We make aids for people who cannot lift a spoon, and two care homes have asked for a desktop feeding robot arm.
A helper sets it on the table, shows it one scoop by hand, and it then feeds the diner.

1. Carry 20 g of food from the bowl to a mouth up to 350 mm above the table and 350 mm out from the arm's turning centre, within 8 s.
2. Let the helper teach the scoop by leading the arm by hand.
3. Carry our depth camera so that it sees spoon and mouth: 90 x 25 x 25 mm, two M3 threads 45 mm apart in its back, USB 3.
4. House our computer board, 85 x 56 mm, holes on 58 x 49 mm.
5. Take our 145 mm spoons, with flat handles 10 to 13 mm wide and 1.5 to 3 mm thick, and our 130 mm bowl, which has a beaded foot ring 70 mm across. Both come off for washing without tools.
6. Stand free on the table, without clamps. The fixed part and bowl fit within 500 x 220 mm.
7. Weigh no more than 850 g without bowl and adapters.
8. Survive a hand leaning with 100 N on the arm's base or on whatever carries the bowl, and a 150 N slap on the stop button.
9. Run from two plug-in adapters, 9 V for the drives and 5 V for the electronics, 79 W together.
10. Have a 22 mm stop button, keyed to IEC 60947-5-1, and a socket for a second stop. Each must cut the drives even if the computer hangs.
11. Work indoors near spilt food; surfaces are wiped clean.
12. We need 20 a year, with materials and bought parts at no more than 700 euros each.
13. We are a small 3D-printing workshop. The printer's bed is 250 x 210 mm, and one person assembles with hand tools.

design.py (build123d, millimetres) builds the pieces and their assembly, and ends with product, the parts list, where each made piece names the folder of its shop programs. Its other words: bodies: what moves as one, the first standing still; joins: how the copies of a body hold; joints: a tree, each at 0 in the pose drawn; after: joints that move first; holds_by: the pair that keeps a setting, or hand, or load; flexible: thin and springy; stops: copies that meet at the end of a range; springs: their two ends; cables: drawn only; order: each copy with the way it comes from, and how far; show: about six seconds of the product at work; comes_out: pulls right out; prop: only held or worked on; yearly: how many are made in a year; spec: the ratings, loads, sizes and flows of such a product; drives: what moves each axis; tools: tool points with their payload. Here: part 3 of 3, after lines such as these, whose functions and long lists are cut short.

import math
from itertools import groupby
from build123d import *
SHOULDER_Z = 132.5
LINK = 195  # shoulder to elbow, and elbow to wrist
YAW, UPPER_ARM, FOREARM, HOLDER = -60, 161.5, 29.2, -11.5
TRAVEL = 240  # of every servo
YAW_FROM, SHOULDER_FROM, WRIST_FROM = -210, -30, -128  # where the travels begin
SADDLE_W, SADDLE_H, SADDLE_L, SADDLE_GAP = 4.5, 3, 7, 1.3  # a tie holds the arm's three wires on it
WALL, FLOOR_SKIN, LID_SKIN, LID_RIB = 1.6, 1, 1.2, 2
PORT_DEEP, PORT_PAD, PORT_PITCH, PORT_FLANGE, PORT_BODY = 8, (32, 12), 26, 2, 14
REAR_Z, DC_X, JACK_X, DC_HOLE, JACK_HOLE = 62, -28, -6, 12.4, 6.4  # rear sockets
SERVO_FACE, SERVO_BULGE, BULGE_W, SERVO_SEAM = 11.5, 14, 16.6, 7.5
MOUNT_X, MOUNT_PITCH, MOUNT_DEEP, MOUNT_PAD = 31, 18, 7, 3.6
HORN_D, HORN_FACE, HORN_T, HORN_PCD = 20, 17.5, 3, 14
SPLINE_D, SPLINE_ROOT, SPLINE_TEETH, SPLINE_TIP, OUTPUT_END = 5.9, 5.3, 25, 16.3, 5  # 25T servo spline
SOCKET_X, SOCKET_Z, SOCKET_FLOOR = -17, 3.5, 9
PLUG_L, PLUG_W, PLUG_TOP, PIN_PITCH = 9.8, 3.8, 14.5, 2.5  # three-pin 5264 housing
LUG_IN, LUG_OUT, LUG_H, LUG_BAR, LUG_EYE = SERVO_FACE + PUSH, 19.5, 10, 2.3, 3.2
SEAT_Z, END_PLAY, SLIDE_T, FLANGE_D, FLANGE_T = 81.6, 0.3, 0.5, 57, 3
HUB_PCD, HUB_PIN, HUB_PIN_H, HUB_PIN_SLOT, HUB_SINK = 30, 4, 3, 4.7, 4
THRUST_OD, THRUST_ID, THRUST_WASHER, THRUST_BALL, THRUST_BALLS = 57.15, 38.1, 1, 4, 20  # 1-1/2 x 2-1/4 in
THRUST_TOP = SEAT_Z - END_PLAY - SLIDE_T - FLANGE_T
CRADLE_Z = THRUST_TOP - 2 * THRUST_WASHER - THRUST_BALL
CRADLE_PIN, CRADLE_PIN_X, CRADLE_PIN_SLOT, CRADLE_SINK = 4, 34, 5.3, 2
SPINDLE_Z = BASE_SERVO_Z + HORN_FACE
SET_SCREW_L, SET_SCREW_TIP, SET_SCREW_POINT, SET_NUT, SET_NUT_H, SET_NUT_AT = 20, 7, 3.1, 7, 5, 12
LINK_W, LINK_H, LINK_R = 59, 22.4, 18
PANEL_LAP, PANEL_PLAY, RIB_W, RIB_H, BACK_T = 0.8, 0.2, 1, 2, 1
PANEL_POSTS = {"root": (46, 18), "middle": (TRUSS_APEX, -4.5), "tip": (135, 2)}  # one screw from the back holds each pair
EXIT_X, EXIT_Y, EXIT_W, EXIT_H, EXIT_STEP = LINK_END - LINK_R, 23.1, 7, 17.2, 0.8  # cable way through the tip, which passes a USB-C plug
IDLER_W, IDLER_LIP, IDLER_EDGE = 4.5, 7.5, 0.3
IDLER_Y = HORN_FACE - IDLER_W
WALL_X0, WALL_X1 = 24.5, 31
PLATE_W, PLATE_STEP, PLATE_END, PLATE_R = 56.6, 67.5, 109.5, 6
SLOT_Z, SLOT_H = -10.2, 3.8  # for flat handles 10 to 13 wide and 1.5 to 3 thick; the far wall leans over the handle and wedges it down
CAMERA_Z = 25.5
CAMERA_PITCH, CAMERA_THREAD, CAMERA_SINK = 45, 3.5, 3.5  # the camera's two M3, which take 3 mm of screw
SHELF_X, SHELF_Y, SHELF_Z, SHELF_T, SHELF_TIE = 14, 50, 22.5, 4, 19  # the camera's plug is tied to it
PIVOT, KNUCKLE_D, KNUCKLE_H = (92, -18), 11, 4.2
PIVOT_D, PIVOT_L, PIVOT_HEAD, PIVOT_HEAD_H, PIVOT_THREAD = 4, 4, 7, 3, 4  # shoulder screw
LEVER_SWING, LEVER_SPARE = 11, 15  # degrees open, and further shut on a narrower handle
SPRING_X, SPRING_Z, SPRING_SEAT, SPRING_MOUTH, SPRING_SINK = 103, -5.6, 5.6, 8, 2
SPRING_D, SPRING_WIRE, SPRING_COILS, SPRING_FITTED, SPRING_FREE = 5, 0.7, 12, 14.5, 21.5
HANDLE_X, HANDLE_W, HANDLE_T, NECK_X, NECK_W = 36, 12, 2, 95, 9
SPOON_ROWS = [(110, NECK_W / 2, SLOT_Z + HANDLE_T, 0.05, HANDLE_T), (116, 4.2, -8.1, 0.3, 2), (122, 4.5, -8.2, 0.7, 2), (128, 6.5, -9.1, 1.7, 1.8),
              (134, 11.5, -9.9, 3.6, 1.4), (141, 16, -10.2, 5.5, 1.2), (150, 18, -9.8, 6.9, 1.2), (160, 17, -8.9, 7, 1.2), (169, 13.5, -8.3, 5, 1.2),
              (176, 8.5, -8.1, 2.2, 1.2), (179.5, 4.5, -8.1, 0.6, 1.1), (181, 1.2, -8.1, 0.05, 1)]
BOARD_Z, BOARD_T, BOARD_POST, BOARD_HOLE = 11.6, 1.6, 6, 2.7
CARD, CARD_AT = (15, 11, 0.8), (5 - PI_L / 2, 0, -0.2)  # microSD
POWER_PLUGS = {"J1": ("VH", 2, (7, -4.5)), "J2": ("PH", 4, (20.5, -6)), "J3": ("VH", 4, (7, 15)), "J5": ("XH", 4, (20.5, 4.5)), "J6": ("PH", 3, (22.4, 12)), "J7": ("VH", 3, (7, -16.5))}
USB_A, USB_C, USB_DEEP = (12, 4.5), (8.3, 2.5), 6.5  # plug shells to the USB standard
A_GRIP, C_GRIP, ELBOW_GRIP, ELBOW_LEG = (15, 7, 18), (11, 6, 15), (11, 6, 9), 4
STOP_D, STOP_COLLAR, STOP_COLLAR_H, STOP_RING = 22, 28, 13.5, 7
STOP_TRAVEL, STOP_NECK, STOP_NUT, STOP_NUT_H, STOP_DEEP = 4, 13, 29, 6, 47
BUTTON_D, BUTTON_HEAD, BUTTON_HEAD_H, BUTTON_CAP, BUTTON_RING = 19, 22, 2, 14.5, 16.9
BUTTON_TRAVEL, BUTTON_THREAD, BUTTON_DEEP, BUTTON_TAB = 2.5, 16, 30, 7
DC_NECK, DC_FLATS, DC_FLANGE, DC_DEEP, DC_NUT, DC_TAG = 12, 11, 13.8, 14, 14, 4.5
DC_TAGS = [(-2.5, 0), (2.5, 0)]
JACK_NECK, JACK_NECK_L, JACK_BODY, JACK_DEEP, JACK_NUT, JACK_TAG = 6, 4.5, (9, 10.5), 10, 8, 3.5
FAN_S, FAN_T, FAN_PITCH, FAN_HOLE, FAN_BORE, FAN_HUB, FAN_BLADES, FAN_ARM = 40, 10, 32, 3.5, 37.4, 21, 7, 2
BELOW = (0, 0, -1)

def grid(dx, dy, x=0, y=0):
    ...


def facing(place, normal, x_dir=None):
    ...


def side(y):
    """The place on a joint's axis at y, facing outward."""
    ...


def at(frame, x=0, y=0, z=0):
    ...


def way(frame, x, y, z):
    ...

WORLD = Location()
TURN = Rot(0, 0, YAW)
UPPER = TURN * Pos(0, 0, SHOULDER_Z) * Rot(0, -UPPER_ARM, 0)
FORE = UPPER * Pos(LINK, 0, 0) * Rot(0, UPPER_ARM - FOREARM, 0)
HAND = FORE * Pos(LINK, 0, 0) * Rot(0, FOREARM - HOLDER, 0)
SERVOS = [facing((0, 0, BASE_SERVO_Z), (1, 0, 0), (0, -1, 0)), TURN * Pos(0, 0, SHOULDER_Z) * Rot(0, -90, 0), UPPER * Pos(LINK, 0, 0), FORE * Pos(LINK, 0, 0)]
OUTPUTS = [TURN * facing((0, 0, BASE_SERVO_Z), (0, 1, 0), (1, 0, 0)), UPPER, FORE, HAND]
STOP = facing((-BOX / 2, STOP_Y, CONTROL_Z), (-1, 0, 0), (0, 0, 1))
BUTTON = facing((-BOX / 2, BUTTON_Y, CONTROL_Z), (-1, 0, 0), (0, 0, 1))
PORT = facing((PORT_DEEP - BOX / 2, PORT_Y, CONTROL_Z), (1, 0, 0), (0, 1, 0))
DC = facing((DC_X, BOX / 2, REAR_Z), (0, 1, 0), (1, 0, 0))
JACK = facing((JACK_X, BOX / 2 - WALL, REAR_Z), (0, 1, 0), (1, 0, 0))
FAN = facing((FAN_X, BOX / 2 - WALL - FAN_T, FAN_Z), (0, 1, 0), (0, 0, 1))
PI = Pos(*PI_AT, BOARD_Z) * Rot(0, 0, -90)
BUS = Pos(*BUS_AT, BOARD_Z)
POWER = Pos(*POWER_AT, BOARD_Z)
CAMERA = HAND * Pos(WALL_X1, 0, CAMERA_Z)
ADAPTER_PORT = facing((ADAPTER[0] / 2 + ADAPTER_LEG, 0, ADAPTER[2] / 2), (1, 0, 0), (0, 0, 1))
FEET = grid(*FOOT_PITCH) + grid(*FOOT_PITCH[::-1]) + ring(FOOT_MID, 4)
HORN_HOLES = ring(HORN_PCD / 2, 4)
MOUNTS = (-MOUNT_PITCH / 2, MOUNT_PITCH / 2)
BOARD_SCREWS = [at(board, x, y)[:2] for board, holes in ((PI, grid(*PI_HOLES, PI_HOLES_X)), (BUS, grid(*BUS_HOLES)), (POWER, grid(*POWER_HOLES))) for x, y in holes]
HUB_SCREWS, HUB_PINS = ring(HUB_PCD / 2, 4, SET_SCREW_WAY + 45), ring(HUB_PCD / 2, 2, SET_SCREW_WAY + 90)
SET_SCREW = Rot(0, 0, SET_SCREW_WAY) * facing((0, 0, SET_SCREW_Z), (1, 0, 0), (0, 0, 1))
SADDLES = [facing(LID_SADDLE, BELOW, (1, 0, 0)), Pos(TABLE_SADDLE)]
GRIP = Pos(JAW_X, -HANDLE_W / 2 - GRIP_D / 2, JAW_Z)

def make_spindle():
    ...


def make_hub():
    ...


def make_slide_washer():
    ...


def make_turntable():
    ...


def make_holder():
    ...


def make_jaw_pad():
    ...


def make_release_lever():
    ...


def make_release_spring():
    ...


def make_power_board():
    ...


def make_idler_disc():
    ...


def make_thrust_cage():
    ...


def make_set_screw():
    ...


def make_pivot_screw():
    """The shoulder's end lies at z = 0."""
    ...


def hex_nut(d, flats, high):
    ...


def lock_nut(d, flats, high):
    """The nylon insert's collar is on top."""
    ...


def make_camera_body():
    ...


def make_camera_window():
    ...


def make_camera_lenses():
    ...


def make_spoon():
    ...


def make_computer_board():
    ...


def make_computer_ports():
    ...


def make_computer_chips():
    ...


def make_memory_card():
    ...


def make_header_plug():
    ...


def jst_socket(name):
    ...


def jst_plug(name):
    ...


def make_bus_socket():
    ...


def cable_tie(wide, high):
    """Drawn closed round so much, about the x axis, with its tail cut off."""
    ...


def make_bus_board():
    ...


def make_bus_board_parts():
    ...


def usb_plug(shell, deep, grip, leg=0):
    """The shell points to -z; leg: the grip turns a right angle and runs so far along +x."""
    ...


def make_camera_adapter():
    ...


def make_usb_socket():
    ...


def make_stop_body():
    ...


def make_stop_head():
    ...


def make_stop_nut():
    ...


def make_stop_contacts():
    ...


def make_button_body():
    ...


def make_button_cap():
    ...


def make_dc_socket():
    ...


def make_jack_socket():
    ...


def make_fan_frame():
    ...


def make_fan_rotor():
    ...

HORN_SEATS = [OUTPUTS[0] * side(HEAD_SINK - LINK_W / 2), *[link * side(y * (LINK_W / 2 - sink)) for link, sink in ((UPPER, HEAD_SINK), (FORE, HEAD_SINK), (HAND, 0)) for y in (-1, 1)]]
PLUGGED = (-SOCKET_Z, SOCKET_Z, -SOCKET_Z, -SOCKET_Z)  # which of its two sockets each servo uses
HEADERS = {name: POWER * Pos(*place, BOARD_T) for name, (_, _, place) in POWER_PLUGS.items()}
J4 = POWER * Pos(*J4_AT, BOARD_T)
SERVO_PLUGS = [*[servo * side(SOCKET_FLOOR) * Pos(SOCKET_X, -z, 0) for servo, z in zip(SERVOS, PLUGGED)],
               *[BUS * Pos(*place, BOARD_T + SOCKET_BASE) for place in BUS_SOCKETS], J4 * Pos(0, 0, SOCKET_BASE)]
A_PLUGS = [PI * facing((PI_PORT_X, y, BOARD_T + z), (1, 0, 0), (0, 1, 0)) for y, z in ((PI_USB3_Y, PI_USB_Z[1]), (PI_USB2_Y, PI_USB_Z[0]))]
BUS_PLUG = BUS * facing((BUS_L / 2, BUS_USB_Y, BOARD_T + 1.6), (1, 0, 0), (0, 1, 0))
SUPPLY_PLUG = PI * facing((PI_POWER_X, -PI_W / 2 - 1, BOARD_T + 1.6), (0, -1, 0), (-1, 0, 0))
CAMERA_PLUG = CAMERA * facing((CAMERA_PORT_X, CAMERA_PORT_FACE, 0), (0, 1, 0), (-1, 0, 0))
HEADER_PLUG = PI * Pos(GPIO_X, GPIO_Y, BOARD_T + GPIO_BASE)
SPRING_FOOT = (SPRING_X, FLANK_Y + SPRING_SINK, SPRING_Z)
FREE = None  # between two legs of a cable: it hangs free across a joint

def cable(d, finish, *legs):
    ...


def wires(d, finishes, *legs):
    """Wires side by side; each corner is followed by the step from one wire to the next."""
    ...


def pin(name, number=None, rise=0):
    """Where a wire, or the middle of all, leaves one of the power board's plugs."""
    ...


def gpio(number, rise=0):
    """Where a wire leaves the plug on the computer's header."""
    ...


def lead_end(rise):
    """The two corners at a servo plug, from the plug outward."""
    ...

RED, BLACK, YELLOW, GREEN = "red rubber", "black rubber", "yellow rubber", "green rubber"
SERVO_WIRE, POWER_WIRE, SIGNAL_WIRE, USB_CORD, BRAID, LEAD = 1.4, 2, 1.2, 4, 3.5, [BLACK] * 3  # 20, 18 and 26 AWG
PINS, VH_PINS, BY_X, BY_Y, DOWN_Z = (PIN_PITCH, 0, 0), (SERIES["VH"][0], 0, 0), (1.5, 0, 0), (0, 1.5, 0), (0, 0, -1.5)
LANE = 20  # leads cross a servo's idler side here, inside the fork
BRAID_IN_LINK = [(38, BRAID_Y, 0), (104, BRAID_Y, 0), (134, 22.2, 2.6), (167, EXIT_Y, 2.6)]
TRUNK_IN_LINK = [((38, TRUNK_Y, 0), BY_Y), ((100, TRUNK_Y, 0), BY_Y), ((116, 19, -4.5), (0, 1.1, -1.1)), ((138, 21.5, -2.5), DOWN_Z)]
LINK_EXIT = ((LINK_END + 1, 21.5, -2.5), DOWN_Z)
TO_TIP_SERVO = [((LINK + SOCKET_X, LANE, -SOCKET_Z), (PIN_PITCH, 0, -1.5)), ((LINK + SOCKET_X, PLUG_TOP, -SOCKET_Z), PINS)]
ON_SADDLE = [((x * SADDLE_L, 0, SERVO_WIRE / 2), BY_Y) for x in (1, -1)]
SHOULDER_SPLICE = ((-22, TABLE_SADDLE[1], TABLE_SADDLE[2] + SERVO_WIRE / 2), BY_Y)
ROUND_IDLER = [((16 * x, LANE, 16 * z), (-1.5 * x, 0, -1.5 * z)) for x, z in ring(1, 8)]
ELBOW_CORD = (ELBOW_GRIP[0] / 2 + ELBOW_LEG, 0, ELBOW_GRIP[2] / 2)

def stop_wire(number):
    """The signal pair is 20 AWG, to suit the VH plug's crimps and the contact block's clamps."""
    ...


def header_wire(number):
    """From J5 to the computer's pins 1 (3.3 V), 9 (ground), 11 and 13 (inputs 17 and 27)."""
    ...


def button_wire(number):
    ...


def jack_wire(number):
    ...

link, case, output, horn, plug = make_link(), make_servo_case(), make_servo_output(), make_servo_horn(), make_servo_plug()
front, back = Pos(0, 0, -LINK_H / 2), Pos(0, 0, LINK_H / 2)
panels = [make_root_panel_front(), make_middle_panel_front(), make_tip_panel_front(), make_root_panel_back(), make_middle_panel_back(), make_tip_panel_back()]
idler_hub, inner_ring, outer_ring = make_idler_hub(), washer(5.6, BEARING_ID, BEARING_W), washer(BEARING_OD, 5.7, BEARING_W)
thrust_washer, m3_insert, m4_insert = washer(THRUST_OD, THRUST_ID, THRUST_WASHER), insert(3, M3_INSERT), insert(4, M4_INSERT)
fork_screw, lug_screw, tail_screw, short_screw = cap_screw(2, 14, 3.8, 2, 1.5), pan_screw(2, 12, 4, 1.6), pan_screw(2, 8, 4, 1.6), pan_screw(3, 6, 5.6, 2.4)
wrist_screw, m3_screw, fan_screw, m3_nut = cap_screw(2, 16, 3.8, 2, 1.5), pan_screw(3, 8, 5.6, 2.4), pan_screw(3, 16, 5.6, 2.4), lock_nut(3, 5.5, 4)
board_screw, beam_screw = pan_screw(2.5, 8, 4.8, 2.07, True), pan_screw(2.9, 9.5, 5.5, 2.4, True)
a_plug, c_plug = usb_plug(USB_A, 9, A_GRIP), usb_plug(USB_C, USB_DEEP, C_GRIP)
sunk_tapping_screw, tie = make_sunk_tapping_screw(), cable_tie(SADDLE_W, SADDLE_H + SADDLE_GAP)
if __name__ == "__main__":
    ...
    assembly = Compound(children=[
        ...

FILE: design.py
        *[Pos(x, MOUNT_X, CRADLE_Z - CRADLE_SINK) * tail_screw for x in MOUNTS],  # Tail screw
        *[Pos(0, 0, z) * thrust_washer for z in (CRADLE_Z, THRUST_TOP - THRUST_WASHER)],  # Thrust washer
        Pos(0, 0, (CRADLE_Z + THRUST_TOP) / 2) * make_thrust_cage(),  # Thrust cage-1
        TURN * Pos(0, 0, SPINDLE_Z) * make_spindle(),  # Spindle-1
        TURN * make_hub(),  # Hub-1
        Pos(0, 0, THRUST_TOP + FLANGE_T) * make_slide_washer(),  # Slide washer-1
        TURN * make_turntable(),  # Turntable-1
        *[TURN * facing((x, y, THRUST_TOP + HUB_SINK), BELOW) * sunk_tapping_screw for x, y in HUB_SCREWS],  # Hub screw
        TURN * SET_SCREW * Pos(0, 0, SET_SCREW_TIP + SET_SCREW_L) * make_set_screw(),  # Set screw-1
        TURN * SET_SCREW * facing((0, 0, SET_NUT_AT + SET_NUT_H), BELOW, (1, 0, 0)) * lock_nut(4, SET_NUT, SET_NUT_H),  # Set nut-1
        *[place * Pos(0, 0, (SADDLE_GAP - SADDLE_H) / 2) * tie for place in (SADDLES[0], TURN * SADDLES[1])],  # Cable tie
        *[place * case for place in SERVOS],  # Servo case
        *[place * output for place in OUTPUTS],  # Servo output
        *[place * horn for place in OUTPUTS],  # Servo horn
        *[place * side(-HORN_FACE) * short_screw for place in OUTPUTS],  # Horn screw
        *[servo * side(y) * Pos(-MOUNT_X, z, 0) * lug_screw for servo in SERVOS[1:] for y in (-LUG_OUT, LUG_OUT) for z in MOUNTS],  # Lug screw
        *[seat * Pos(x, y, 0) * fork_screw for seat in HORN_SEATS[:5] for x, y in HORN_HOLES],  # Fork screw
        *[seat * Pos(x, y, 0) * wrist_screw for seat in HORN_SEATS[5:] for x, y in HORN_HOLES],  # Wrist screw
        *[place * plug for place in SERVO_PLUGS],  # Servo plug
        *[place * link for place in (UPPER, FORE)],  # Link
        *[place * front * panels[0] for place in (UPPER, FORE)],  # Root panel front
        *[place * front * panels[1] for place in (UPPER, FORE)],  # Middle panel front
        *[place * front * panels[2] for place in (UPPER, FORE)],  # Tip panel front
        *[place * back * panels[3] for place in (UPPER, FORE)],  # Root panel back
        *[place * back * panels[4] for place in (UPPER, FORE)],  # Middle panel back
        *[place * back * panels[5] for place in (UPPER, FORE)],  # Tip panel back
        *[place * Pos(x, y, LINK_H / 2 + BACK_T) * sunk_tapping_screw for place in (UPPER, FORE) for x, y in PANEL_POSTS.values()],  # Panel screw
        *[place * side(IDLER_Y) * idler_hub for place in (UPPER, FORE)],  # Idler hub
        *[place * side(IDLER_Y) * inner_ring for place in (UPPER, FORE)],  # Bearing inner ring
        *[place * side(IDLER_Y) * outer_ring for place in (UPPER, FORE)],  # Bearing outer ring

        HAND * side(IDLER_Y) * make_idler_disc(),  # Idler disc-1
        HAND * make_holder(),  # Holder-1
        HAND * Pos(*PIVOT, KNUCKLE_H - LINK_H / 2) * m3_insert,  # Insert
        HAND * Pos(*PIVOT, KNUCKLE_H - LINK_H / 2) * make_pivot_screw(),  # Pivot screw-1
        HAND * make_release_lever(),  # Release lever-1
        HAND * GRIP * make_jaw_pad(),  # Jaw pad-1
        HAND * facing(SPRING_FOOT, (0, -1, 0)) * make_release_spring(),  # Release spring-1
        HAND * make_spoon(),  # Spoon-1
        CAMERA * make_camera_body(),  # Camera body-1
        CAMERA * make_camera_window(),  # Camera window-1
        CAMERA * make_camera_lenses(),  # Camera lenses-1
        *[HAND * facing((WALL_X0 + CAMERA_SINK, y * CAMERA_PITCH / 2, CAMERA_Z), (-1, 0, 0)) * short_screw for y in (-1, 1)],  # Camera screw
        PI * make_computer_board(),  # Computer board-1
        PI * make_computer_ports(),  # Computer ports-1
        PI * make_computer_chips(),  # Computer chips-1
        PI * Pos(*CARD_AT) * make_memory_card(),  # Memory card-1
        HEADER_PLUG * make_header_plug(),  # Header plug-1
        BUS * make_bus_board(),  # Bus board-1
        BUS * make_bus_board_parts(),  # Bus board parts-1
        POWER * make_power_board(),  # Power board-1
        HEADERS["J1"] * jst_socket("J1"),  # Supply header-1
        HEADERS["J1"] * jst_plug("J1"),  # Supply plug-1
        HEADERS["J2"] * jst_socket("J2"),  # Button header-1
        HEADERS["J2"] * jst_plug("J2"),  # Button plug-1
        HEADERS["J3"] * jst_socket("J3"),  # Stop header-1
        HEADERS["J3"] * jst_plug("J3"),  # Stop plug-1
        J4 * make_bus_socket(),  # Bus header-1
        HEADERS["J5"] * jst_socket("J5"),  # Input header-1
        HEADERS["J5"] * jst_plug("J5"),  # Input plug-1
        HEADERS["J6"] * jst_socket("J6"),  # Harness header-1
        HEADERS["J6"] * jst_plug("J6"),  # Harness plug-1
        HEADERS["J7"] * jst_socket("J7"),  # Arm header-1
        HEADERS["J7"] * jst_plug("J7"),  # Arm plug-1
        *[Pos(x, y, BOARD_Z + BOARD_T) * board_screw for x, y in BOARD_SCREWS],  # Board screw
        *[place * a_plug for place in A_PLUGS],  # USB A plug
        *[place * c_plug for place in (BUS_PLUG, CAMERA_PLUG * ADAPTER_PORT)],  # USB C plug
        SUPPLY_PLUG * usb_plug(USB_C, USB_DEEP, ELBOW_GRIP, ELBOW_LEG),  # Angled plug-1
        CAMERA_PLUG * make_camera_adapter(),  # Camera adapter-1
        HAND * Pos(SHELF_TIE, SHELF_Y, SHELF_Z + (C_GRIP[1] - SHELF_T) / 2) * cable_tie(C_GRIP[0], C_GRIP[1] + SHELF_T),  # Plug tie-1
        PORT * make_usb_socket(),  # USB socket-1
        *[PORT * Pos(x * PORT_PITCH / 2, 0, PORT_FLANGE) * board_screw for x in (-1, 1)],  # Board screw
        STOP * make_stop_body(),  # Stop body-1
        STOP * make_stop_head(),  # Stop head-1
        STOP * make_stop_nut(),  # Stop nut-1
        STOP * make_stop_contacts(),  # Stop contacts-1
        BUTTON * make_button_body(),  # Button body-1
        BUTTON * make_button_cap(),  # Button cap-1
        BUTTON * Pos(0, 0, -WALL - 3) * hex_nut(BUTTON_D, BUTTON_HEAD, 3),  # Button nut-1
        DC * make_dc_socket(),  # DC socket-1
        DC * Pos(0, 0, -WALL - 3) * hex_nut(DC_NECK, DC_NUT, 3),  # DC nut-1
        JACK * make_jack_socket(),  # Jack socket-1
        JACK * Pos(0, 0, WALL) * hex_nut(JACK_NECK, JACK_NUT, 1.8),  # Jack nut-1
        FAN * make_fan_frame(),  # Fan frame-1
        FAN * make_fan_rotor(),  # Fan rotor-1
        *[FAN * Pos(x, y, FAN_T + WALL) * fan_screw for x, y in grid(FAN_PITCH, FAN_PITCH)],  # Fan screw
        *[FAN * facing((x, y, 0), BELOW) * m3_nut for x, y in grid(FAN_PITCH, FAN_PITCH)],  # Fan nut
    ])


def copies(name, first, last=None):
    return [f"{name}-{k}" for k in range(first, (last or first) + 1)]


def put(names, frame=WORLD, direction=(0, 0, 1), travel=30):
    return {"put": [names] if isinstance(names, str) else names, "from": way(frame, *direction), "travel": travel}


def tied(name):
    return {"put": [name], "in_place": "tied"}


def printed(name, finish):
    return {name: {"folder": name.lower().replace(" ", "_"), "material": "PLA", "finish": finish}}


def bought(name, material, finish, grams, *threads):
    return {"bought": name, "material": material, "finish": finish, "grams": grams, **({"threads": list(threads)} if threads else {})}


def thread(d, pitch, start, end, male=False):
    return {"male": male, "d": d, "pitch": pitch, "from": list(start), "to": list(end)}


def servo_steps(k):
    """Servo k (2 to 4) goes tail first between its lugs, and takes its horn, idler and plug."""
    frame, first = SERVOS[k - 1], 4 * k - 7
    idler = f"@idler {k - 1}" if k < 4 else "Idler disc-1"
    return [put([f"Servo case-{k}", f"Servo output-{k}"], frame, (1, 0, 0)),
            put(copies("Lug screw", first, first + 1), frame, (0, -1, 0), 20), put(copies("Lug screw", first + 2, first + 3), frame, (0, 1, 0), 20),
            put(f"Servo horn-{k}", frame, (0, -1, 0), 15), put(idler, frame, (0, 1, 0), 15), put(f"Servo plug-{k}", frame, (0, 1, 0), 15)]


def fork_steps(k, fork, screw, first):
    """A fork slides over horn and idler of servo k, and is screwed to both."""
    frame = OUTPUTS[k - 1]
    return [put(fork, frame, (1, 0, 0), 45), put([*copies(screw, first, first + 3), f"Horn screw-{k}"], frame, (0, -1, 0), 25),
            put(copies(screw, first + 4, first + 7), frame, (0, 1, 0), 25)]


def link_group(k, frame):
    """Link k with its panels, which come off again on the finished arm for the cables."""
    fronts, backs = ([f"{name}-{k}" for name in names] for names in (PANELS[:3], PANELS[3:]))
    return {"group": f"link {k}", "steps": [put(f"Link-{k}"), put(fronts, frame, BELOW), put(backs, frame, travel=15), put(copies("Panel screw", 3 * k - 2, 3 * k), frame, travel=15)]}


def link_copies(k):
    return [f"Link-{k}", *[f"{name}-{k}" for name in PANELS], *copies("Panel screw", 3 * k - 2, 3 * k), f"Idler hub-{k}", f"Bearing outer ring-{k}", *copies("Fork screw", 8 * k - 3, 8 * k + 4),
            *driven(k + 1), *carried(k + 2), *([f"Bearing inner ring-{k + 1}"] if k == 1 else [])]


def driven(k):
    return [f"Servo output-{k}", f"Servo horn-{k}", f"Horn screw-{k}"]


def carried(k):
    return [f"Servo case-{k}", *copies("Lug screw", 4 * k - 7, 4 * k - 4), f"Servo plug-{k}"]


def reach(yaw, out, up, pitch, seconds):
    tip = Rot(0, -pitch, 0) * Pos(SPOON_ROWS[-1][0], 0, SPOON_ROWS[-1][2])
    x, z = out - tip.position.X, up - tip.position.Z - SHOULDER_Z
    rise, bend = math.degrees(math.atan2(z, x)), math.degrees(math.acos(math.hypot(x, z) / (2 * LINK)))
    angles = (yaw - YAW, rise + bend - UPPER_ARM, UPPER_ARM - FOREARM - 2 * bend, pitch - rise + bend - HOLDER + FOREARM)
    return {"move": {axis: round(angle, 1) for axis, angle in zip(AXES, angles)}, "seconds": seconds}


PANELS = [f"{bay} panel {face}" for face in ("front", "back") for bay in ("Root", "Middle", "Tip")]
AXES = ["base", "shoulder", "elbow", "wrist"]
WHITE_PLA, BLACK_PLA = "#eeeae4 plastic", "#151515 plastic"
SERVO = "serial bus servo LX-15D, 1.47 N m, 240 deg, 6 to 8.4 V, 1.5 A, with horn and idler"
THRUST = "thrust ball bearing 1-1/2 x 2-1/4 in, nylon cage"
DEPTH_CAMERA = "depth camera RealSense D435, USB 3, 5 V 0.7 A"
COMPUTER = "single-board computer Raspberry Pi 4 B 4 GB, 5 V 1.2 A"
BUS_BOARD = "USB to serial bus servo board, 6 to 12 V, 5 A"
STOP_BUTTON = "emergency stop button 22 mm, 40 mm head, twist release, 2 NC, 10 A"
LIT_BUTTON = "latching power switch, stainless, M19, 5 A, blue lamp 3 to 6 V"
DC_SOCKET = "DC barrel socket, panel 5.5 x 2.1, M12, 24 V 10 A"
JACK_SOCKET = "jack socket 3.5 mm, three poles, M6 neck, 30 V 0.5 A"
AXIAL_FAN = "axial fan 40 x 40 x 10, 5 V, 0.18 A, 11 m3/h"
CABLE_TIE = "cable tie 2.5 x 100, nylon, 80 N"
LEADS = {"J1": "Supply", "J2": "Button", "J3": "Stop", "J5": "Input", "J6": "Harness", "J7": "Arm"}
JST = {"VH": (10, 0.4, 0.3), "XH": (3, 0.1, 0.07), "PH": (2, 0.06, 0.04)}  # amperes, and grams a pin of header and plug
SERVO_STALL, SERVO_RATED, SERVO_SPEED = 1.47, 0.74, 260
JOINT_AXIS = way(TURN, 0, -1, 0)
BEAM_WAY, SEARCH = -90, 60  # the diner sits at the beam's end, behind the bowl, so that the beam props the box against the lips
UNFOLDED = 40  # with the elbow so far open, the spoon can swing right under the forearm

product = {
    "name": "Desktop feeding arm",
    "yearly": 20,
    "pieces": {
        **{k: v for name in ("Floor", "Shell", "Lid", "Beam extension", "Bowl locator", "Servo cradle", "Spindle", "Hub", "Turntable", *PANELS) for k, v in printed(name, WHITE_PLA).items()},
        **{k: v for name in ("Link", "Holder", "Release lever") for k, v in printed(name, BLACK_PLA).items()},
        "Idler hub": {"folder": "idler_hub", "material": "aluminium 6061-T6", "finish": "black anodised aluminium", "threads": [thread(2, 0.4, (x, y, IDLER_W), (x, y, 0)) for x, y in HORN_HOLES]},
        "Slide washer": {"folder": "slide_washer", "material": "PTFE", "finish": "white plastic"},
        "Jaw pad": {"folder": "jaw_pad", "material": "silicone", "finish": BLACK},
        "Release spring": {"folder": "release_spring", "material": "stainless steel 304", "finish": "stainless steel"},
        "Power board": {"folder": "power_board", "material": "FR4", "finish": "green plastic"},
        "Servo case": bought(SERVO, "pa6, glass-filled", "#1c1c1c plastic", 41, *[thread(2, 0.4, (-MOUNT_X, y * SERVO_FACE, z), (-MOUNT_X, y * (SERVO_FACE - MOUNT_DEEP), z)) for y in (-1, 1) for z in MOUNTS]),
        "Servo output": bought(SERVO, "steel", "steel", 2, thread(3, 0.5, (0, -SPLINE_TIP, 0), (0, 6.5 - SPLINE_TIP, 0))),
        "Servo horn": bought(SERVO, "aluminium", "black paint", 2.4, *[thread(2, 0.4, (x, -HORN_FACE, z), (x, HORN_T - HORN_FACE, z)) for x, z in HORN_HOLES]),
        "Idler disc": bought(SERVO, "acetal (POM)", "black plastic", 1.8, *[thread(2, 0.4, (x, y, IDLER_W), (x, y, 0)) for x, y in HORN_HOLES]),
        "Servo plug": bought("plug 5264, 3 pins, 3 A, on a servo lead", "pa66", "black plastic", 0.3),
        "Thrust washer": bought(THRUST, "bearing steel 100Cr6", "ground steel", 11),
        "Thrust cage": bought(THRUST, "bearing steel 100Cr6 balls in a nylon cage", "bright steel", 7),
        "Bearing inner ring": {"bought": "BEARING 684"},
        "Bearing outer ring": {"bought": "BEARING 684"},
        "Camera body": bought(DEPTH_CAMERA, "aluminium", "#c9c7c2 paint", 64, *[thread(3, 0.5, (0, y * CAMERA_PITCH / 2, 0), (CAMERA_THREAD, y * CAMERA_PITCH / 2, 0)) for y in (-1, 1)]),
        "Camera window": bought(DEPTH_CAMERA, "glass", "#050505 plastic", 2),
        "Camera lenses": bought(DEPTH_CAMERA, "glass", "#55565a paint", 6),
        "Spoon": bought("plastic spoon 145 mm, flat handle 12 x 2, food grade", "PP", "#f4f1ec plastic", 3.5),
        "Bowl": {**bought("bowl 130 mm with a beaded foot ring, food grade", "PP", "#f4f1ec plastic", 21), "prop": True},
        "Computer board": bought(COMPUTER, "FR4", "green plastic", 20),
        "Computer ports": bought(COMPUTER, "tinned steel", "nickel", 20),
        "Computer chips": bought(COMPUTER, "pbt", "black plastic", 6),
        "Memory card": bought("microSD card 32 GB", "pc", "black plastic", 0.3),
        "Header plug": bought("polarised plug for a pin header, 2 x 20, crimp contacts, 2.54 mm, 3 A", "pa66", "black plastic", 2.5),
        **{f"{LEADS[name]} {half}": bought(f"JST {series} {half}, {pins} pins, {JST[series][0]} A", "pa66", "white plastic", round(pins * grams, 2))
           for name, (series, pins, _) in POWER_PLUGS.items() for half, grams in zip(("header", "plug"), JST[series][1:])},
        "Bus header": bought("header 5267, 3 pins, 3 A", "pa66", "white plastic", 0.3),
        **{name: {**bought(CABLE_TIE, "pa66", "black plastic", 0.2), "flexible": True} for name in ("Cable tie", "Plug tie")},
        "Bus board": bought(BUS_BOARD, "FR4", "#16181c plastic", 6),
        "Bus board parts": bought(BUS_BOARD, "pa66", "#d8d8d0 plastic", 5),
        "USB A plug": bought("USB plug, USB-A, moulded on its cable", "pvc", "black plastic", 4),
        "USB C plug": bought("USB plug, USB-C, moulded on its cable", "pvc", "black plastic", 2),
        "Angled plug": bought("USB plug, USB-C, right angle, moulded on its cable, 5 A", "pvc", "black plastic", 2),
        "Camera adapter": bought("USB 3 adapter, USB-C plug to socket, right angle", "pvc", "black plastic", 2),
        "USB socket": bought("USB-C panel socket on an extension lead, 5 V 5 A", "pvc", "black plastic", 4),
        "Stop body": bought(STOP_BUTTON, "pa6", "black plastic", 12, thread(STOP_D, 1.5, (0, 0, -STOP_NECK), (0, 0, -0.5), True)),
        "Stop head": bought(STOP_BUTTON, "pa6", "#d21f14 plastic", 8),
        "Stop nut": bought(STOP_BUTTON, "pa6", "grey plastic", 2, thread(STOP_D, 1.5, (0, 0, -WALL - STOP_NUT_H), (0, 0, -WALL))),
        "Stop contacts": bought(STOP_BUTTON, "pa6", "grey plastic", 28),
        "Button body": bought(LIT_BUTTON, "stainless steel 304", "stainless steel", 17, thread(BUTTON_D, 1, (0, 0, 0), (0, 0, -BUTTON_THREAD), True)),
        "Button cap": bought(LIT_BUTTON, "stainless steel 304", "stainless steel", 3),
        "Button nut": bought(LIT_BUTTON, "nickel brass", "nickel", 3.4, thread(BUTTON_D, 1, (0, 0, 0), (0, 0, 3))),
        "DC socket": bought(DC_SOCKET, "pa6, glass-filled", "black plastic", 2.5, thread(DC_NECK, 1, (0, 0, -DC_DEEP), (0, 0, 0), True)),
        "DC nut": bought(DC_SOCKET, "brass, nickel-plated", "nickel", 1.5, thread(DC_NECK, 1, (0, 0, 0), (0, 0, 3))),
        "Jack socket": bought(JACK_SOCKET, "pa6, glass-filled", "black plastic", 1.2, thread(JACK_NECK, 0.5, (0, 0, 0), (0, 0, JACK_NECK_L), True)),
        "Jack nut": bought(JACK_SOCKET, "brass, nickel-plated", "nickel", 0.4, thread(JACK_NECK, 0.5, (0, 0, 0), (0, 0, 1.8))),
        "Fan frame": bought(AXIAL_FAN, "pbt, glass-filled", "black plastic", 9),
        "Fan rotor": bought(AXIAL_FAN, "pbt, glass-filled", "dark grey plastic", 6),
        "Pivot screw": bought("shoulder screw 4 x 4, M3", "stainless steel 304", "stainless steel", 1.5, thread(3, 0.5, (0, 0, 0), (0, 0, -PIVOT_THREAD), True)),
        "Foot": {"bought": "FOOT 8x2", "finish": "clear"},
        "Locator foot": {"bought": "FOOT 10x8"},
        "Insert": {"bought": "INSERT M3x4"},
        "Lid insert": {"bought": "INSERT M4x6"},
        "Lid screw": {"bought": "ISO10642 M4x12", "finish": "blackened steel"},
        "Floor screw": {"bought": "ISO10642 M3x8"},
        "Cradle screw": {"bought": "ISO7045 M3x8"},
        "Camera screw": {"bought": "ISO7045 M3x6"},
        "Horn screw": {"bought": "ISO7045 M3x6", "finish": "blackened steel"},
        "Tail screw": {"bought": "ISO7045 M2x8"},
        "Lug screw": {"bought": "ISO7045 M2x12", "finish": "stainless steel"},
        "Fork screw": {"bought": "ISO4762 M2x14", "finish": "stainless steel"},
        "Wrist screw": {"bought": "ISO4762 M2x16", "finish": "stainless steel"},
        "Set screw": {"bought": "ISO4026 M4x20", "finish": "stainless steel"},
        "Set nut": {"bought": "ISO10511 M4"},
        "Fan screw": {"bought": "ISO7045 M3x16"},
        "Fan nut": {"bought": "ISO10511 M3"},
        "Board screw": {"bought": "TAPPING 2.5x8"},
        "Panel screw": {"bought": "WOOD 2.5x12"},
        "Hub screw": {"bought": "WOOD 2.5x12"},
        "Beam screw": {"bought": "TAPPING 2.9x9.5"},
    },
    "bodies": {
        "base": ["Floor-1", "Shell-1", "Lid-1"],
        "turntable": ["Turntable-1", "Hub-1", *copies("Hub screw", 1, 4), "Slide washer-1", "Spindle-1", "Set screw-1", "Set nut-1", "Thrust washer-2", *copies("Fork screw", 1, 4),
                      *driven(1), *carried(2), "Bearing inner ring-1", "Cable tie-2"],
        "upper arm": link_copies(1),
        "forearm": link_copies(2),
        "holder": ["Holder-1", "Idler disc-1", *copies("Wrist screw", 1, 8), *driven(4), "Insert-9", "Pivot screw-1", "Release spring-1",
                   "Camera body-1", "Camera window-1", "Camera lenses-1", *copies("Camera screw", 1, 2), "Camera adapter-1", "USB C plug-2", "Plug tie-1"],
        "lever": ["Release lever-1", "Jaw pad-1"],
        "spoon": ["Spoon-1"],
        "stop head": ["Stop head-1"],
        "button cap": ["Button cap-1"],
        "fan rotor": ["Fan rotor-1"],
    },
    "joins": [
        *[[name, "Floor-1", "glue"] for name in copies("Foot", 1, len(FEET))],
        *[[name, "Bowl locator-1", "glue"] for name in copies("Locator foot", 1, 3)],
        *[[name, "Shell-1", "press"] for name in copies("Lid insert", 1, 4) + copies("Insert", 1, 4)],
        *[[name, "Lid-1", "press"] for name in copies("Insert", 5, 8)],
        ["Insert-9", "Holder-1", "press"],
        ["Bowl-1", "Bowl locator-1", "snap"],
        ["Jaw pad-1", "Release lever-1", "press"],
        ["Cable tie-1", "Lid-1", "tie"], ["Cable tie-2", "Turntable-1", "tie"], ["Plug tie-1", "Holder-1", "tie"],
        *[[f"Bearing outer ring-{k}", f"Idler hub-{k}", "glue"] for k in (1, 2)],  # retaining compound; the inner rings slide on the servos' stubs
        ["Computer chips-1", "Computer board-1", "solder"],
        *[[f"{name} header-1", "Power board-1", "solder"] for name in (*LEADS.values(), "Bus")],
        # plugs and card hold by the springs of their contacts, and pull out by hand
        *[[name, "Bus board parts-1", "press"] for name in ("Servo plug-5", "Servo plug-6", "USB C plug-1")],
        *[[f"Servo plug-{k}", f"Servo case-{k}", "press"] for k in (1, 2, 3, 4)],
        *[[f"{name} plug-1", f"{name} header-1", "press"] for name in LEADS.values()],
        ["Servo plug-7", "Bus header-1", "press"],
        *[[name, "Computer ports-1", "press"] for name in ("USB A plug-1", "USB A plug-2", "Angled plug-1", "Memory card-1")],
        ["Header plug-1", "Computer chips-1", "press"],
        ["Camera adapter-1", "Camera body-1", "press"],
        ["USB C plug-2", "Camera adapter-1", "press"],
    ],
    # Each axis has its servo's whole travel. The controller keeps the upper arm off the box, which it meets 20 degrees below level,
    # and stretches the arm only over the beam: beside or behind the box that would tip it
    "joints": [
        {"name": "base", "type": "hinge", "on": "base", "moves": "turntable", "at": [0, 0, THRUST_TOP], "axis": [0, 0, 1], "range": [YAW_FROM - YAW, YAW_FROM + TRAVEL - YAW]},
        {"name": "shoulder", "type": "hinge", "on": "turntable", "moves": "upper arm", "at": at(UPPER), "axis": JOINT_AXIS, "range": [SHOULDER_FROM - UPPER_ARM, SHOULDER_FROM + TRAVEL - UPPER_ARM]},
        {"name": "elbow", "type": "hinge", "on": "upper arm", "moves": "forearm", "at": at(FORE), "axis": JOINT_AXIS, "range": [0, TRAVEL]},
        {"name": "wrist", "type": "hinge", "on": "forearm", "moves": "holder", "at": at(HAND), "axis": JOINT_AXIS, "range": [WRIST_FROM - HOLDER + FOREARM, WRIST_FROM + TRAVEL - HOLDER + FOREARM],
         "after": {"elbow": UNFOLDED}},  # only the last 25 degrees downward wait for the elbow
        {"name": "release", "type": "hinge", "on": "holder", "moves": "lever", "at": at(HAND, *PIVOT, SPRING_Z), "axis": way(HAND, 0, 0, 1), "range": [0, LEVER_SWING]},
        {"name": "utensil", "type": "slide", "on": "holder", "moves": "spoon", "at": at(HAND, PLATE_END, 0, SLOT_Z), "axis": way(HAND, 1, 0, 0), "range": [0, PLATE_END - HANDLE_X + 5],
         "comes_out": True, "after": {"release": LEVER_SWING}, "holds_by": ["Jaw pad-1", "Spoon-1"]},
        # both buttons latch inside their bodies; a twist frees the stop's head, a second push the lit button
        {"name": "stop", "type": "slide", "on": "base", "moves": "stop head", "at": at(STOP), "axis": way(STOP, *BELOW), "range": [0, STOP_TRAVEL], "holds_by": ["Stop head-1", "Stop body-1"]},
        {"name": "power", "type": "slide", "on": "base", "moves": "button cap", "at": at(BUTTON), "axis": way(BUTTON, *BELOW), "range": [0, BUTTON_TRAVEL], "holds_by": ["Button cap-1", "Button body-1"]},
        {"name": "fan", "type": "hinge", "on": "base", "moves": "fan rotor", "at": at(FAN), "axis": way(FAN, 0, 0, 1)},
    ],
    "stops": [
        {"joint": "release", "at": 0, "between": ["Jaw pad-1", "Spoon-1"]},
        {"joint": "release", "at": LEVER_SWING, "between": ["Release lever-1", "Holder-1"]},
        {"joint": "utensil", "at": 0, "between": ["Spoon-1", "Holder-1"]},
    ],
    "springs": [{"copy": "Release spring-1", "from": ["holder", at(HAND, *SPRING_FOOT)], "to": ["lever", at(HAND, SPRING_X, SPRING_FOOT[1] - SPRING_FITTED, SPRING_Z)]}],
    # No brakes, since a helper leads the arm by hand to teach it. When the relay drops, it shorts the servos' rail, so that the arm sinks against its own motors and gears.
    "drives": [{"joint": axis, "by": [f"Servo case-{k}", f"Servo output-{k}"], "rated": SERVO_RATED, "peak": SERVO_STALL, "speed": SERVO_SPEED, "brake": False} for k, axis in enumerate(AXES, 1)],
    "tools": [{"on": "Spoon-1", "at": at(HAND, 155, 0, -12), "payload_kg": 0.02}],  # a heaped spoonful, an estimate
    #        5 V 5 A from an adapter at the USB socket > computer, which feeds camera and bus board over USB and the fan from its header; 3.3 V from the computer for the stop input.
    # The relay's coil lies in series with the stop button, the harness stop (NC; jack socket > J6) and the lit button (J2): each of them cuts the drives without the computer,
    # as does a harness lead that is pulled out, broken or crushed onto its screen. Input 17 reads the stop button's second NC contact, input 27 the coil (J5).
    # Servos (each with its motor, driver and potentiometer inside; no brakes): the base servo has a lead of its own from the bus board; a three-wire trunk runs from J7 to the wrist,
    # with a spliced branch to shoulder and elbow, so that no 3 A plug carries more than one servo. It is tied or clamped on each side of every joint, with its slack between.
    # Every servo lead runs pin to pin: 1 ground, 2 supply, 3 data.
    # Camera: braided USB 3 cable through the lid's slot and both links. Both adapters and the harness stop plug in from outside and are left out.
    "cables": [
        cable(BRAID, "#1a1a1a rubber",
              ("base", A_PLUGS[0], (0, 0, A_GRIP[2]), (0, 0, A_GRIP[2] + 20)),
              ("base", WORLD, (-6, -65.5, 32), (-58, -65, 40), (-56, -38, 56), (-28, -44, 58), (-5.5, -56, 60), (-4.5, -55.5, 82), (-2.3, -53.5, 88)), FREE,  # a loop that pays out as the base turns
              ("turntable", TURN, (28.5, 1, 133.5), (27.2, 1.6, 136.2)), FREE,
              ("upper arm", UPPER, (28, 6, -3), *BRAID_IN_LINK, (177, 23, 19), (195, 17, 21)), FREE,
              ("forearm", FORE, (-15, 17, 13), (0, 17, 24), (22, 11, 3), *BRAID_IN_LINK[:-1], (172, EXIT_Y, 2.6), (172, 62, 2.6)),  # a loop beside the wrist, slack at both ends of its travel
              ("holder", HAND, (-14, SHELF_Y, CAMERA_Z)), ("holder", CAMERA_PLUG * ADAPTER_PORT, (0, 0, C_GRIP[2]))),
        cable(USB_CORD, BLACK, ("base", PORT, (0, 0, PORT_BODY), (0, 0, 56)), ("base", WORLD, (22, -24, 47), (22, 42, 47), (5, 72, 47)), ("base", SUPPLY_PLUG, (23.7, *ELBOW_CORD[1:]), ELBOW_CORD)),
        cable(3, BLACK, ("base", A_PLUGS[1], (0, 0, A_GRIP[2]), (0, 0, A_GRIP[2] + 12.5)), ("base", BUS_PLUG, (0, 0, C_GRIP[2]))),
        *wires(SERVO_WIRE, LEAD, ("base", SERVO_PLUGS[6], *lead_end(8)), ("base", SERVO_PLUGS[4], *lead_end(8)[::-1])),
        # the two leads to the lid are long enough for it to be lifted 80 mm and laid aside
        *wires(SERVO_WIRE, LEAD, ("base", SERVO_PLUGS[5], *lead_end(14)), ("base", WORLD, ((-14, -22, 34), (1.1, -1.1, 0)), ((17, -19, 35), DOWN_Z), ((48, -16, 36), (-1.5, 1.5, 0)), ((48, 17, 36), (-1.5, -1.5, 0))),
               ("base", SERVOS[0], *[((SOCKET_X, y, PLUGGED[0]), PINS) for y in (28, PLUG_TOP)])),
        *wires(SERVO_WIRE, LEAD, ("base", WORLD, (pin("J7"), VH_PINS), (pin("J7", rise=32), BY_X), ((-25, -6, 57), DOWN_Z), ((-24, -36, 52), (-1.5, -1.5, 0)), ((33, -36, 52), (1.1, -1.1, 0))),
               ("base", SADDLES[0], ((-12, 0, SERVO_WIRE / 2), BY_Y), ((23, 0, SERVO_WIRE / 2), BY_Y)),
               ("base", WORLD, ((68, -50, 22), (0, -1.6, 0)), ((30, -64, 40), (0, -1.6, 0)), ((9, -60, 46), (1.1, -1.1, 0)), ((7, -56.5, 82), BY_X), ((6.3, -53.5, 87), BY_X)), FREE,  # a loop that pays out as the base turns
               ("turntable", TURN, ((23, 10, 113), (1.3, 0.5, 0.6)), ((17, LANE - 1, 119), (0.5, 1.3, 0.6))), ("turntable", TURN * SADDLES[1], *ON_SADDLE),
               ("turntable", TURN, SHOULDER_SPLICE, ((-48, 18, 110), BY_Y)),  # a loop under the shoulder
               ("upper arm", UPPER, *[((x, 18, z), BY_Y) for x, z in ((44, 19), (17, 19), (17, 0))], *TRUNK_IN_LINK, LINK_EXIT)),  # the elbow's splice
        *wires(SERVO_WIRE, LEAD, ("upper arm", UPPER, LINK_EXIT, ((176, 21, -2.5), (1.1, 0, -1.1)), ((181, LANE - 1, 15), (1.1, 0, -1.1))),
               ("upper arm", SERVOS[2], ROUND_IDLER[2], ROUND_IDLER[1]),
               ("forearm", FORE, ROUND_IDLER[3], ROUND_IDLER[2], ((16, LANE, 10), (-0.8, 0, -1.3)), ((26, 17, 1), (0, 1.1, -1.1)), *TRUNK_IN_LINK, LINK_EXIT, *TO_TIP_SERVO)),
        *wires(SERVO_WIRE, LEAD, ("turntable", SERVO_PLUGS[1], *lead_end(6.2)), ("turntable", TURN, ((-15, LANE, 114), (0, 1.1, 1.1)), SHOULDER_SPLICE)),
        *wires(SERVO_WIRE, LEAD, ("upper arm", UPPER, LINK_EXIT, *TO_TIP_SERVO)),
        *wires(POWER_WIRE, [RED, BLACK], ("base", WORLD, (pin("J1"), VH_PINS), ((*pin("J1")[:2], REAR_Z), VH_PINS)), ("base", DC, ((0, 0, -DC_DEEP - DC_TAG), (2 * DC_TAGS[1][0], 0, 0)))),
        *[wire(k) for wire in (button_wire, stop_wire, header_wire) for k in (1, 2, 3, 4)],
        *[jack_wire(k) for k in (1, 2, 3)],
        *[cable(SIGNAL_WIRE, finish, ("base", WORLD, gpio(number), gpio(number, 17 + number)), ("base", FAN, (FAN_S / 4 + z, 32, 1), (FAN_S / 4 + z, FAN_S / 2, 1))) for finish, number, z in ((RED, 4, -0.8), (BLACK, 6, 0.8))],
    ],
    # Cables are threaded before lid and panels close; every machine screw in a moving link gets a threadlocker that is safe for plastics
    "order": [
        put("Floor-1"), put(copies("Foot", 1, len(FEET)), WORLD, BELOW, 10),
        put(["Computer board-1", "Computer ports-1", "Computer chips-1"]), put(["Bus board-1", "Bus board parts-1"]), put("Angled plug-1", PI, (0, -1, 0), 10),
        {"group": "power board", "steps": [put("Power board-1"), put([f"{name} header-1" for name in (*LEADS.values(), "Bus")], travel=10)]},
        put("@power board"), put(copies("Board screw", 1, 12)),
        put("Memory card-1", PI, (-1, 0, 0), 14), put(copies("USB A plug", 1, 2), PI, (1, 0, 0), 12), put("USB C plug-1", BUS, (1, 0, 0), 8),
        put(["Servo plug-5", "Servo plug-7"]),

        {"group": "shell", "steps": [
            put("Shell-1"), put(copies("Lid insert", 1, 4), travel=10), put(copies("Insert", 1, 4), WORLD, BELOW, 10),
            put("USB socket-1", PORT, travel=10), put(copies("Board screw", 13, 14), PORT, travel=10),
            put(["Stop body-1", "Stop head-1"], STOP), put("Stop nut-1", STOP, BELOW, 15), put("Stop contacts-1", STOP, BELOW, 15),
            put(["Button body-1", "Button cap-1"], BUTTON, travel=45), put("Button nut-1", BUTTON, BELOW, 40),
            put("DC socket-1", DC), put("DC nut-1", DC, BELOW, 20), put("Jack socket-1", JACK, BELOW, 10), put("Jack nut-1", JACK, travel=10),
            put(["Fan frame-1", "Fan rotor-1"], FAN, BELOW, 10), put(copies("Fan screw", 1, 4), FAN, travel=20), put(copies("Fan nut", 1, 4), FAN, BELOW, 10)]},
        put("@shell", travel=50), put(copies("Floor screw", 1, 4), WORLD, BELOW, 15),
        put(["Header plug-1", "Servo plug-6", *[f"{name} plug-1" for name in LEADS.values()]], travel=70),
        {"group": "base drive", "steps": [
            put("Servo cradle-1"), put(["Servo case-1", "Servo output-1"], WORLD, BELOW), put(copies("Tail screw", 1, 2), travel=15),
            put("Servo horn-1", travel=15), put("Horn screw-1", travel=15), put("Spindle-1", travel=15), put(copies("Fork screw", 1, 4)),
            put("Servo plug-1", WORLD, BELOW, 15)]},
        {"group": "turntable", "steps": [put("Turntable-1"), put("Set nut-1", WORLD, BELOW, 15), put("Set screw-1", TURN * SET_SCREW, travel=25)]},  # the screw keeps its nut; it gets its last turn on the spindle
        {"group": "hub", "steps": [put("Hub-1"), put("Slide washer-1", travel=15)]},
        {"group": "lid", "steps": [
            put("Lid-1"), put(copies("Insert", 5, 8), WORLD, BELOW, 10), put("@hub", WORLD, BELOW, 25), put("@turntable", travel=15), put(copies("Hub screw", 1, 4), WORLD, BELOW, 30),
            put(["Thrust washer-2", "Thrust cage-1", "Thrust washer-1"], WORLD, BELOW, 15), put("@base drive", WORLD, BELOW, 40), put(copies("Cradle screw", 1, 4), WORLD, BELOW, 20),
            tied("Cable tie-1"), tied("Cable tie-2")]},
        put("@lid", travel=55), put(copies("Lid screw", 1, 4), travel=20),
        *[{"group": f"idler {k}", "steps": [put(f"Idler hub-{k}"), put([f"Bearing inner ring-{k}", f"Bearing outer ring-{k}"], TURN, (0, -1, 0), 10)]} for k in (1, 2)],
        *servo_steps(2), link_group(1, UPPER), *fork_steps(2, "@link 1", "Fork screw", 5),
        *servo_steps(3), link_group(2, FORE), *fork_steps(3, "@link 2", "Fork screw", 13), *servo_steps(4),
        {"group": "lever", "steps": [put("Release lever-1"), put("Jaw pad-1", HAND, BELOW, 10)]},
        {"group": "holder", "steps": [
            put("Holder-1"), put("Insert-9", HAND, travel=10), put("Spoon-1", HAND, (1, 0, 0), 80),
            put("Release spring-1", HAND, (0, -1, 0), 10), put("@lever", HAND, (0, -1, 0), 25), put("Pivot screw-1", HAND, travel=15),
            put(["Camera body-1", "Camera window-1", "Camera lenses-1"], HAND, (1, 0, 0), 10), put(copies("Camera screw", 1, 2), HAND, (-1, 0, 0), 15)]},
        *fork_steps(4, "@holder", "Wrist screw", 1), put("Camera adapter-1", CAMERA_PLUG, travel=15), put("USB C plug-2", CAMERA_PLUG * ADAPTER_PORT, travel=20), tied("Plug tie-1"),
        put("Beam extension-1", WORLD, (0, -1, 0), 35), put("Bowl locator-1", WORLD, (0, -1, 0), 35),
        put(copies("Beam screw", 1, 2) + copies("Locator foot", 1, 3), WORLD, BELOW, 15), put("Bowl-1"),
    ],
    "show": [reach(BEAM_WAY + SEARCH, 250, 340, 0, 0.6), reach(BEAM_WAY - SEARCH, 250, 340, 0, 1.1),
             reach(BEAM_WAY, 280, 110, -48, 1.1), reach(BEAM_WAY, 265, 15, -55, 0.5), reach(BEAM_WAY, 305, 17, -37, 0.5), reach(BEAM_WAY, 325, 55, -22, 0.4), reach(BEAM_WAY, 342, 160, 0, 0.7),
             reach(BEAM_WAY, 320, 340, 0, 0.9), reach(BEAM_WAY, 380, 340, 0, 0.7), {"move": dict.fromkeys(AXES, 0), "seconds": 1}],
    "spec": {"grams": 850, "volts": 9, "watts": 79,
             "loads": [{"on": "Stop body-1", "newtons": 150, "way": way(STOP, *BELOW)},  # a slap, with the box held
                       *[{"on": name, "newtons": 100, "way": list(BELOW)} for name in ("Turntable-1", "Beam extension-1")],  # a leaning hand
                       *[{"joint": axis, "newton_metres": SERVO_STALL} for axis in AXES]]},
}
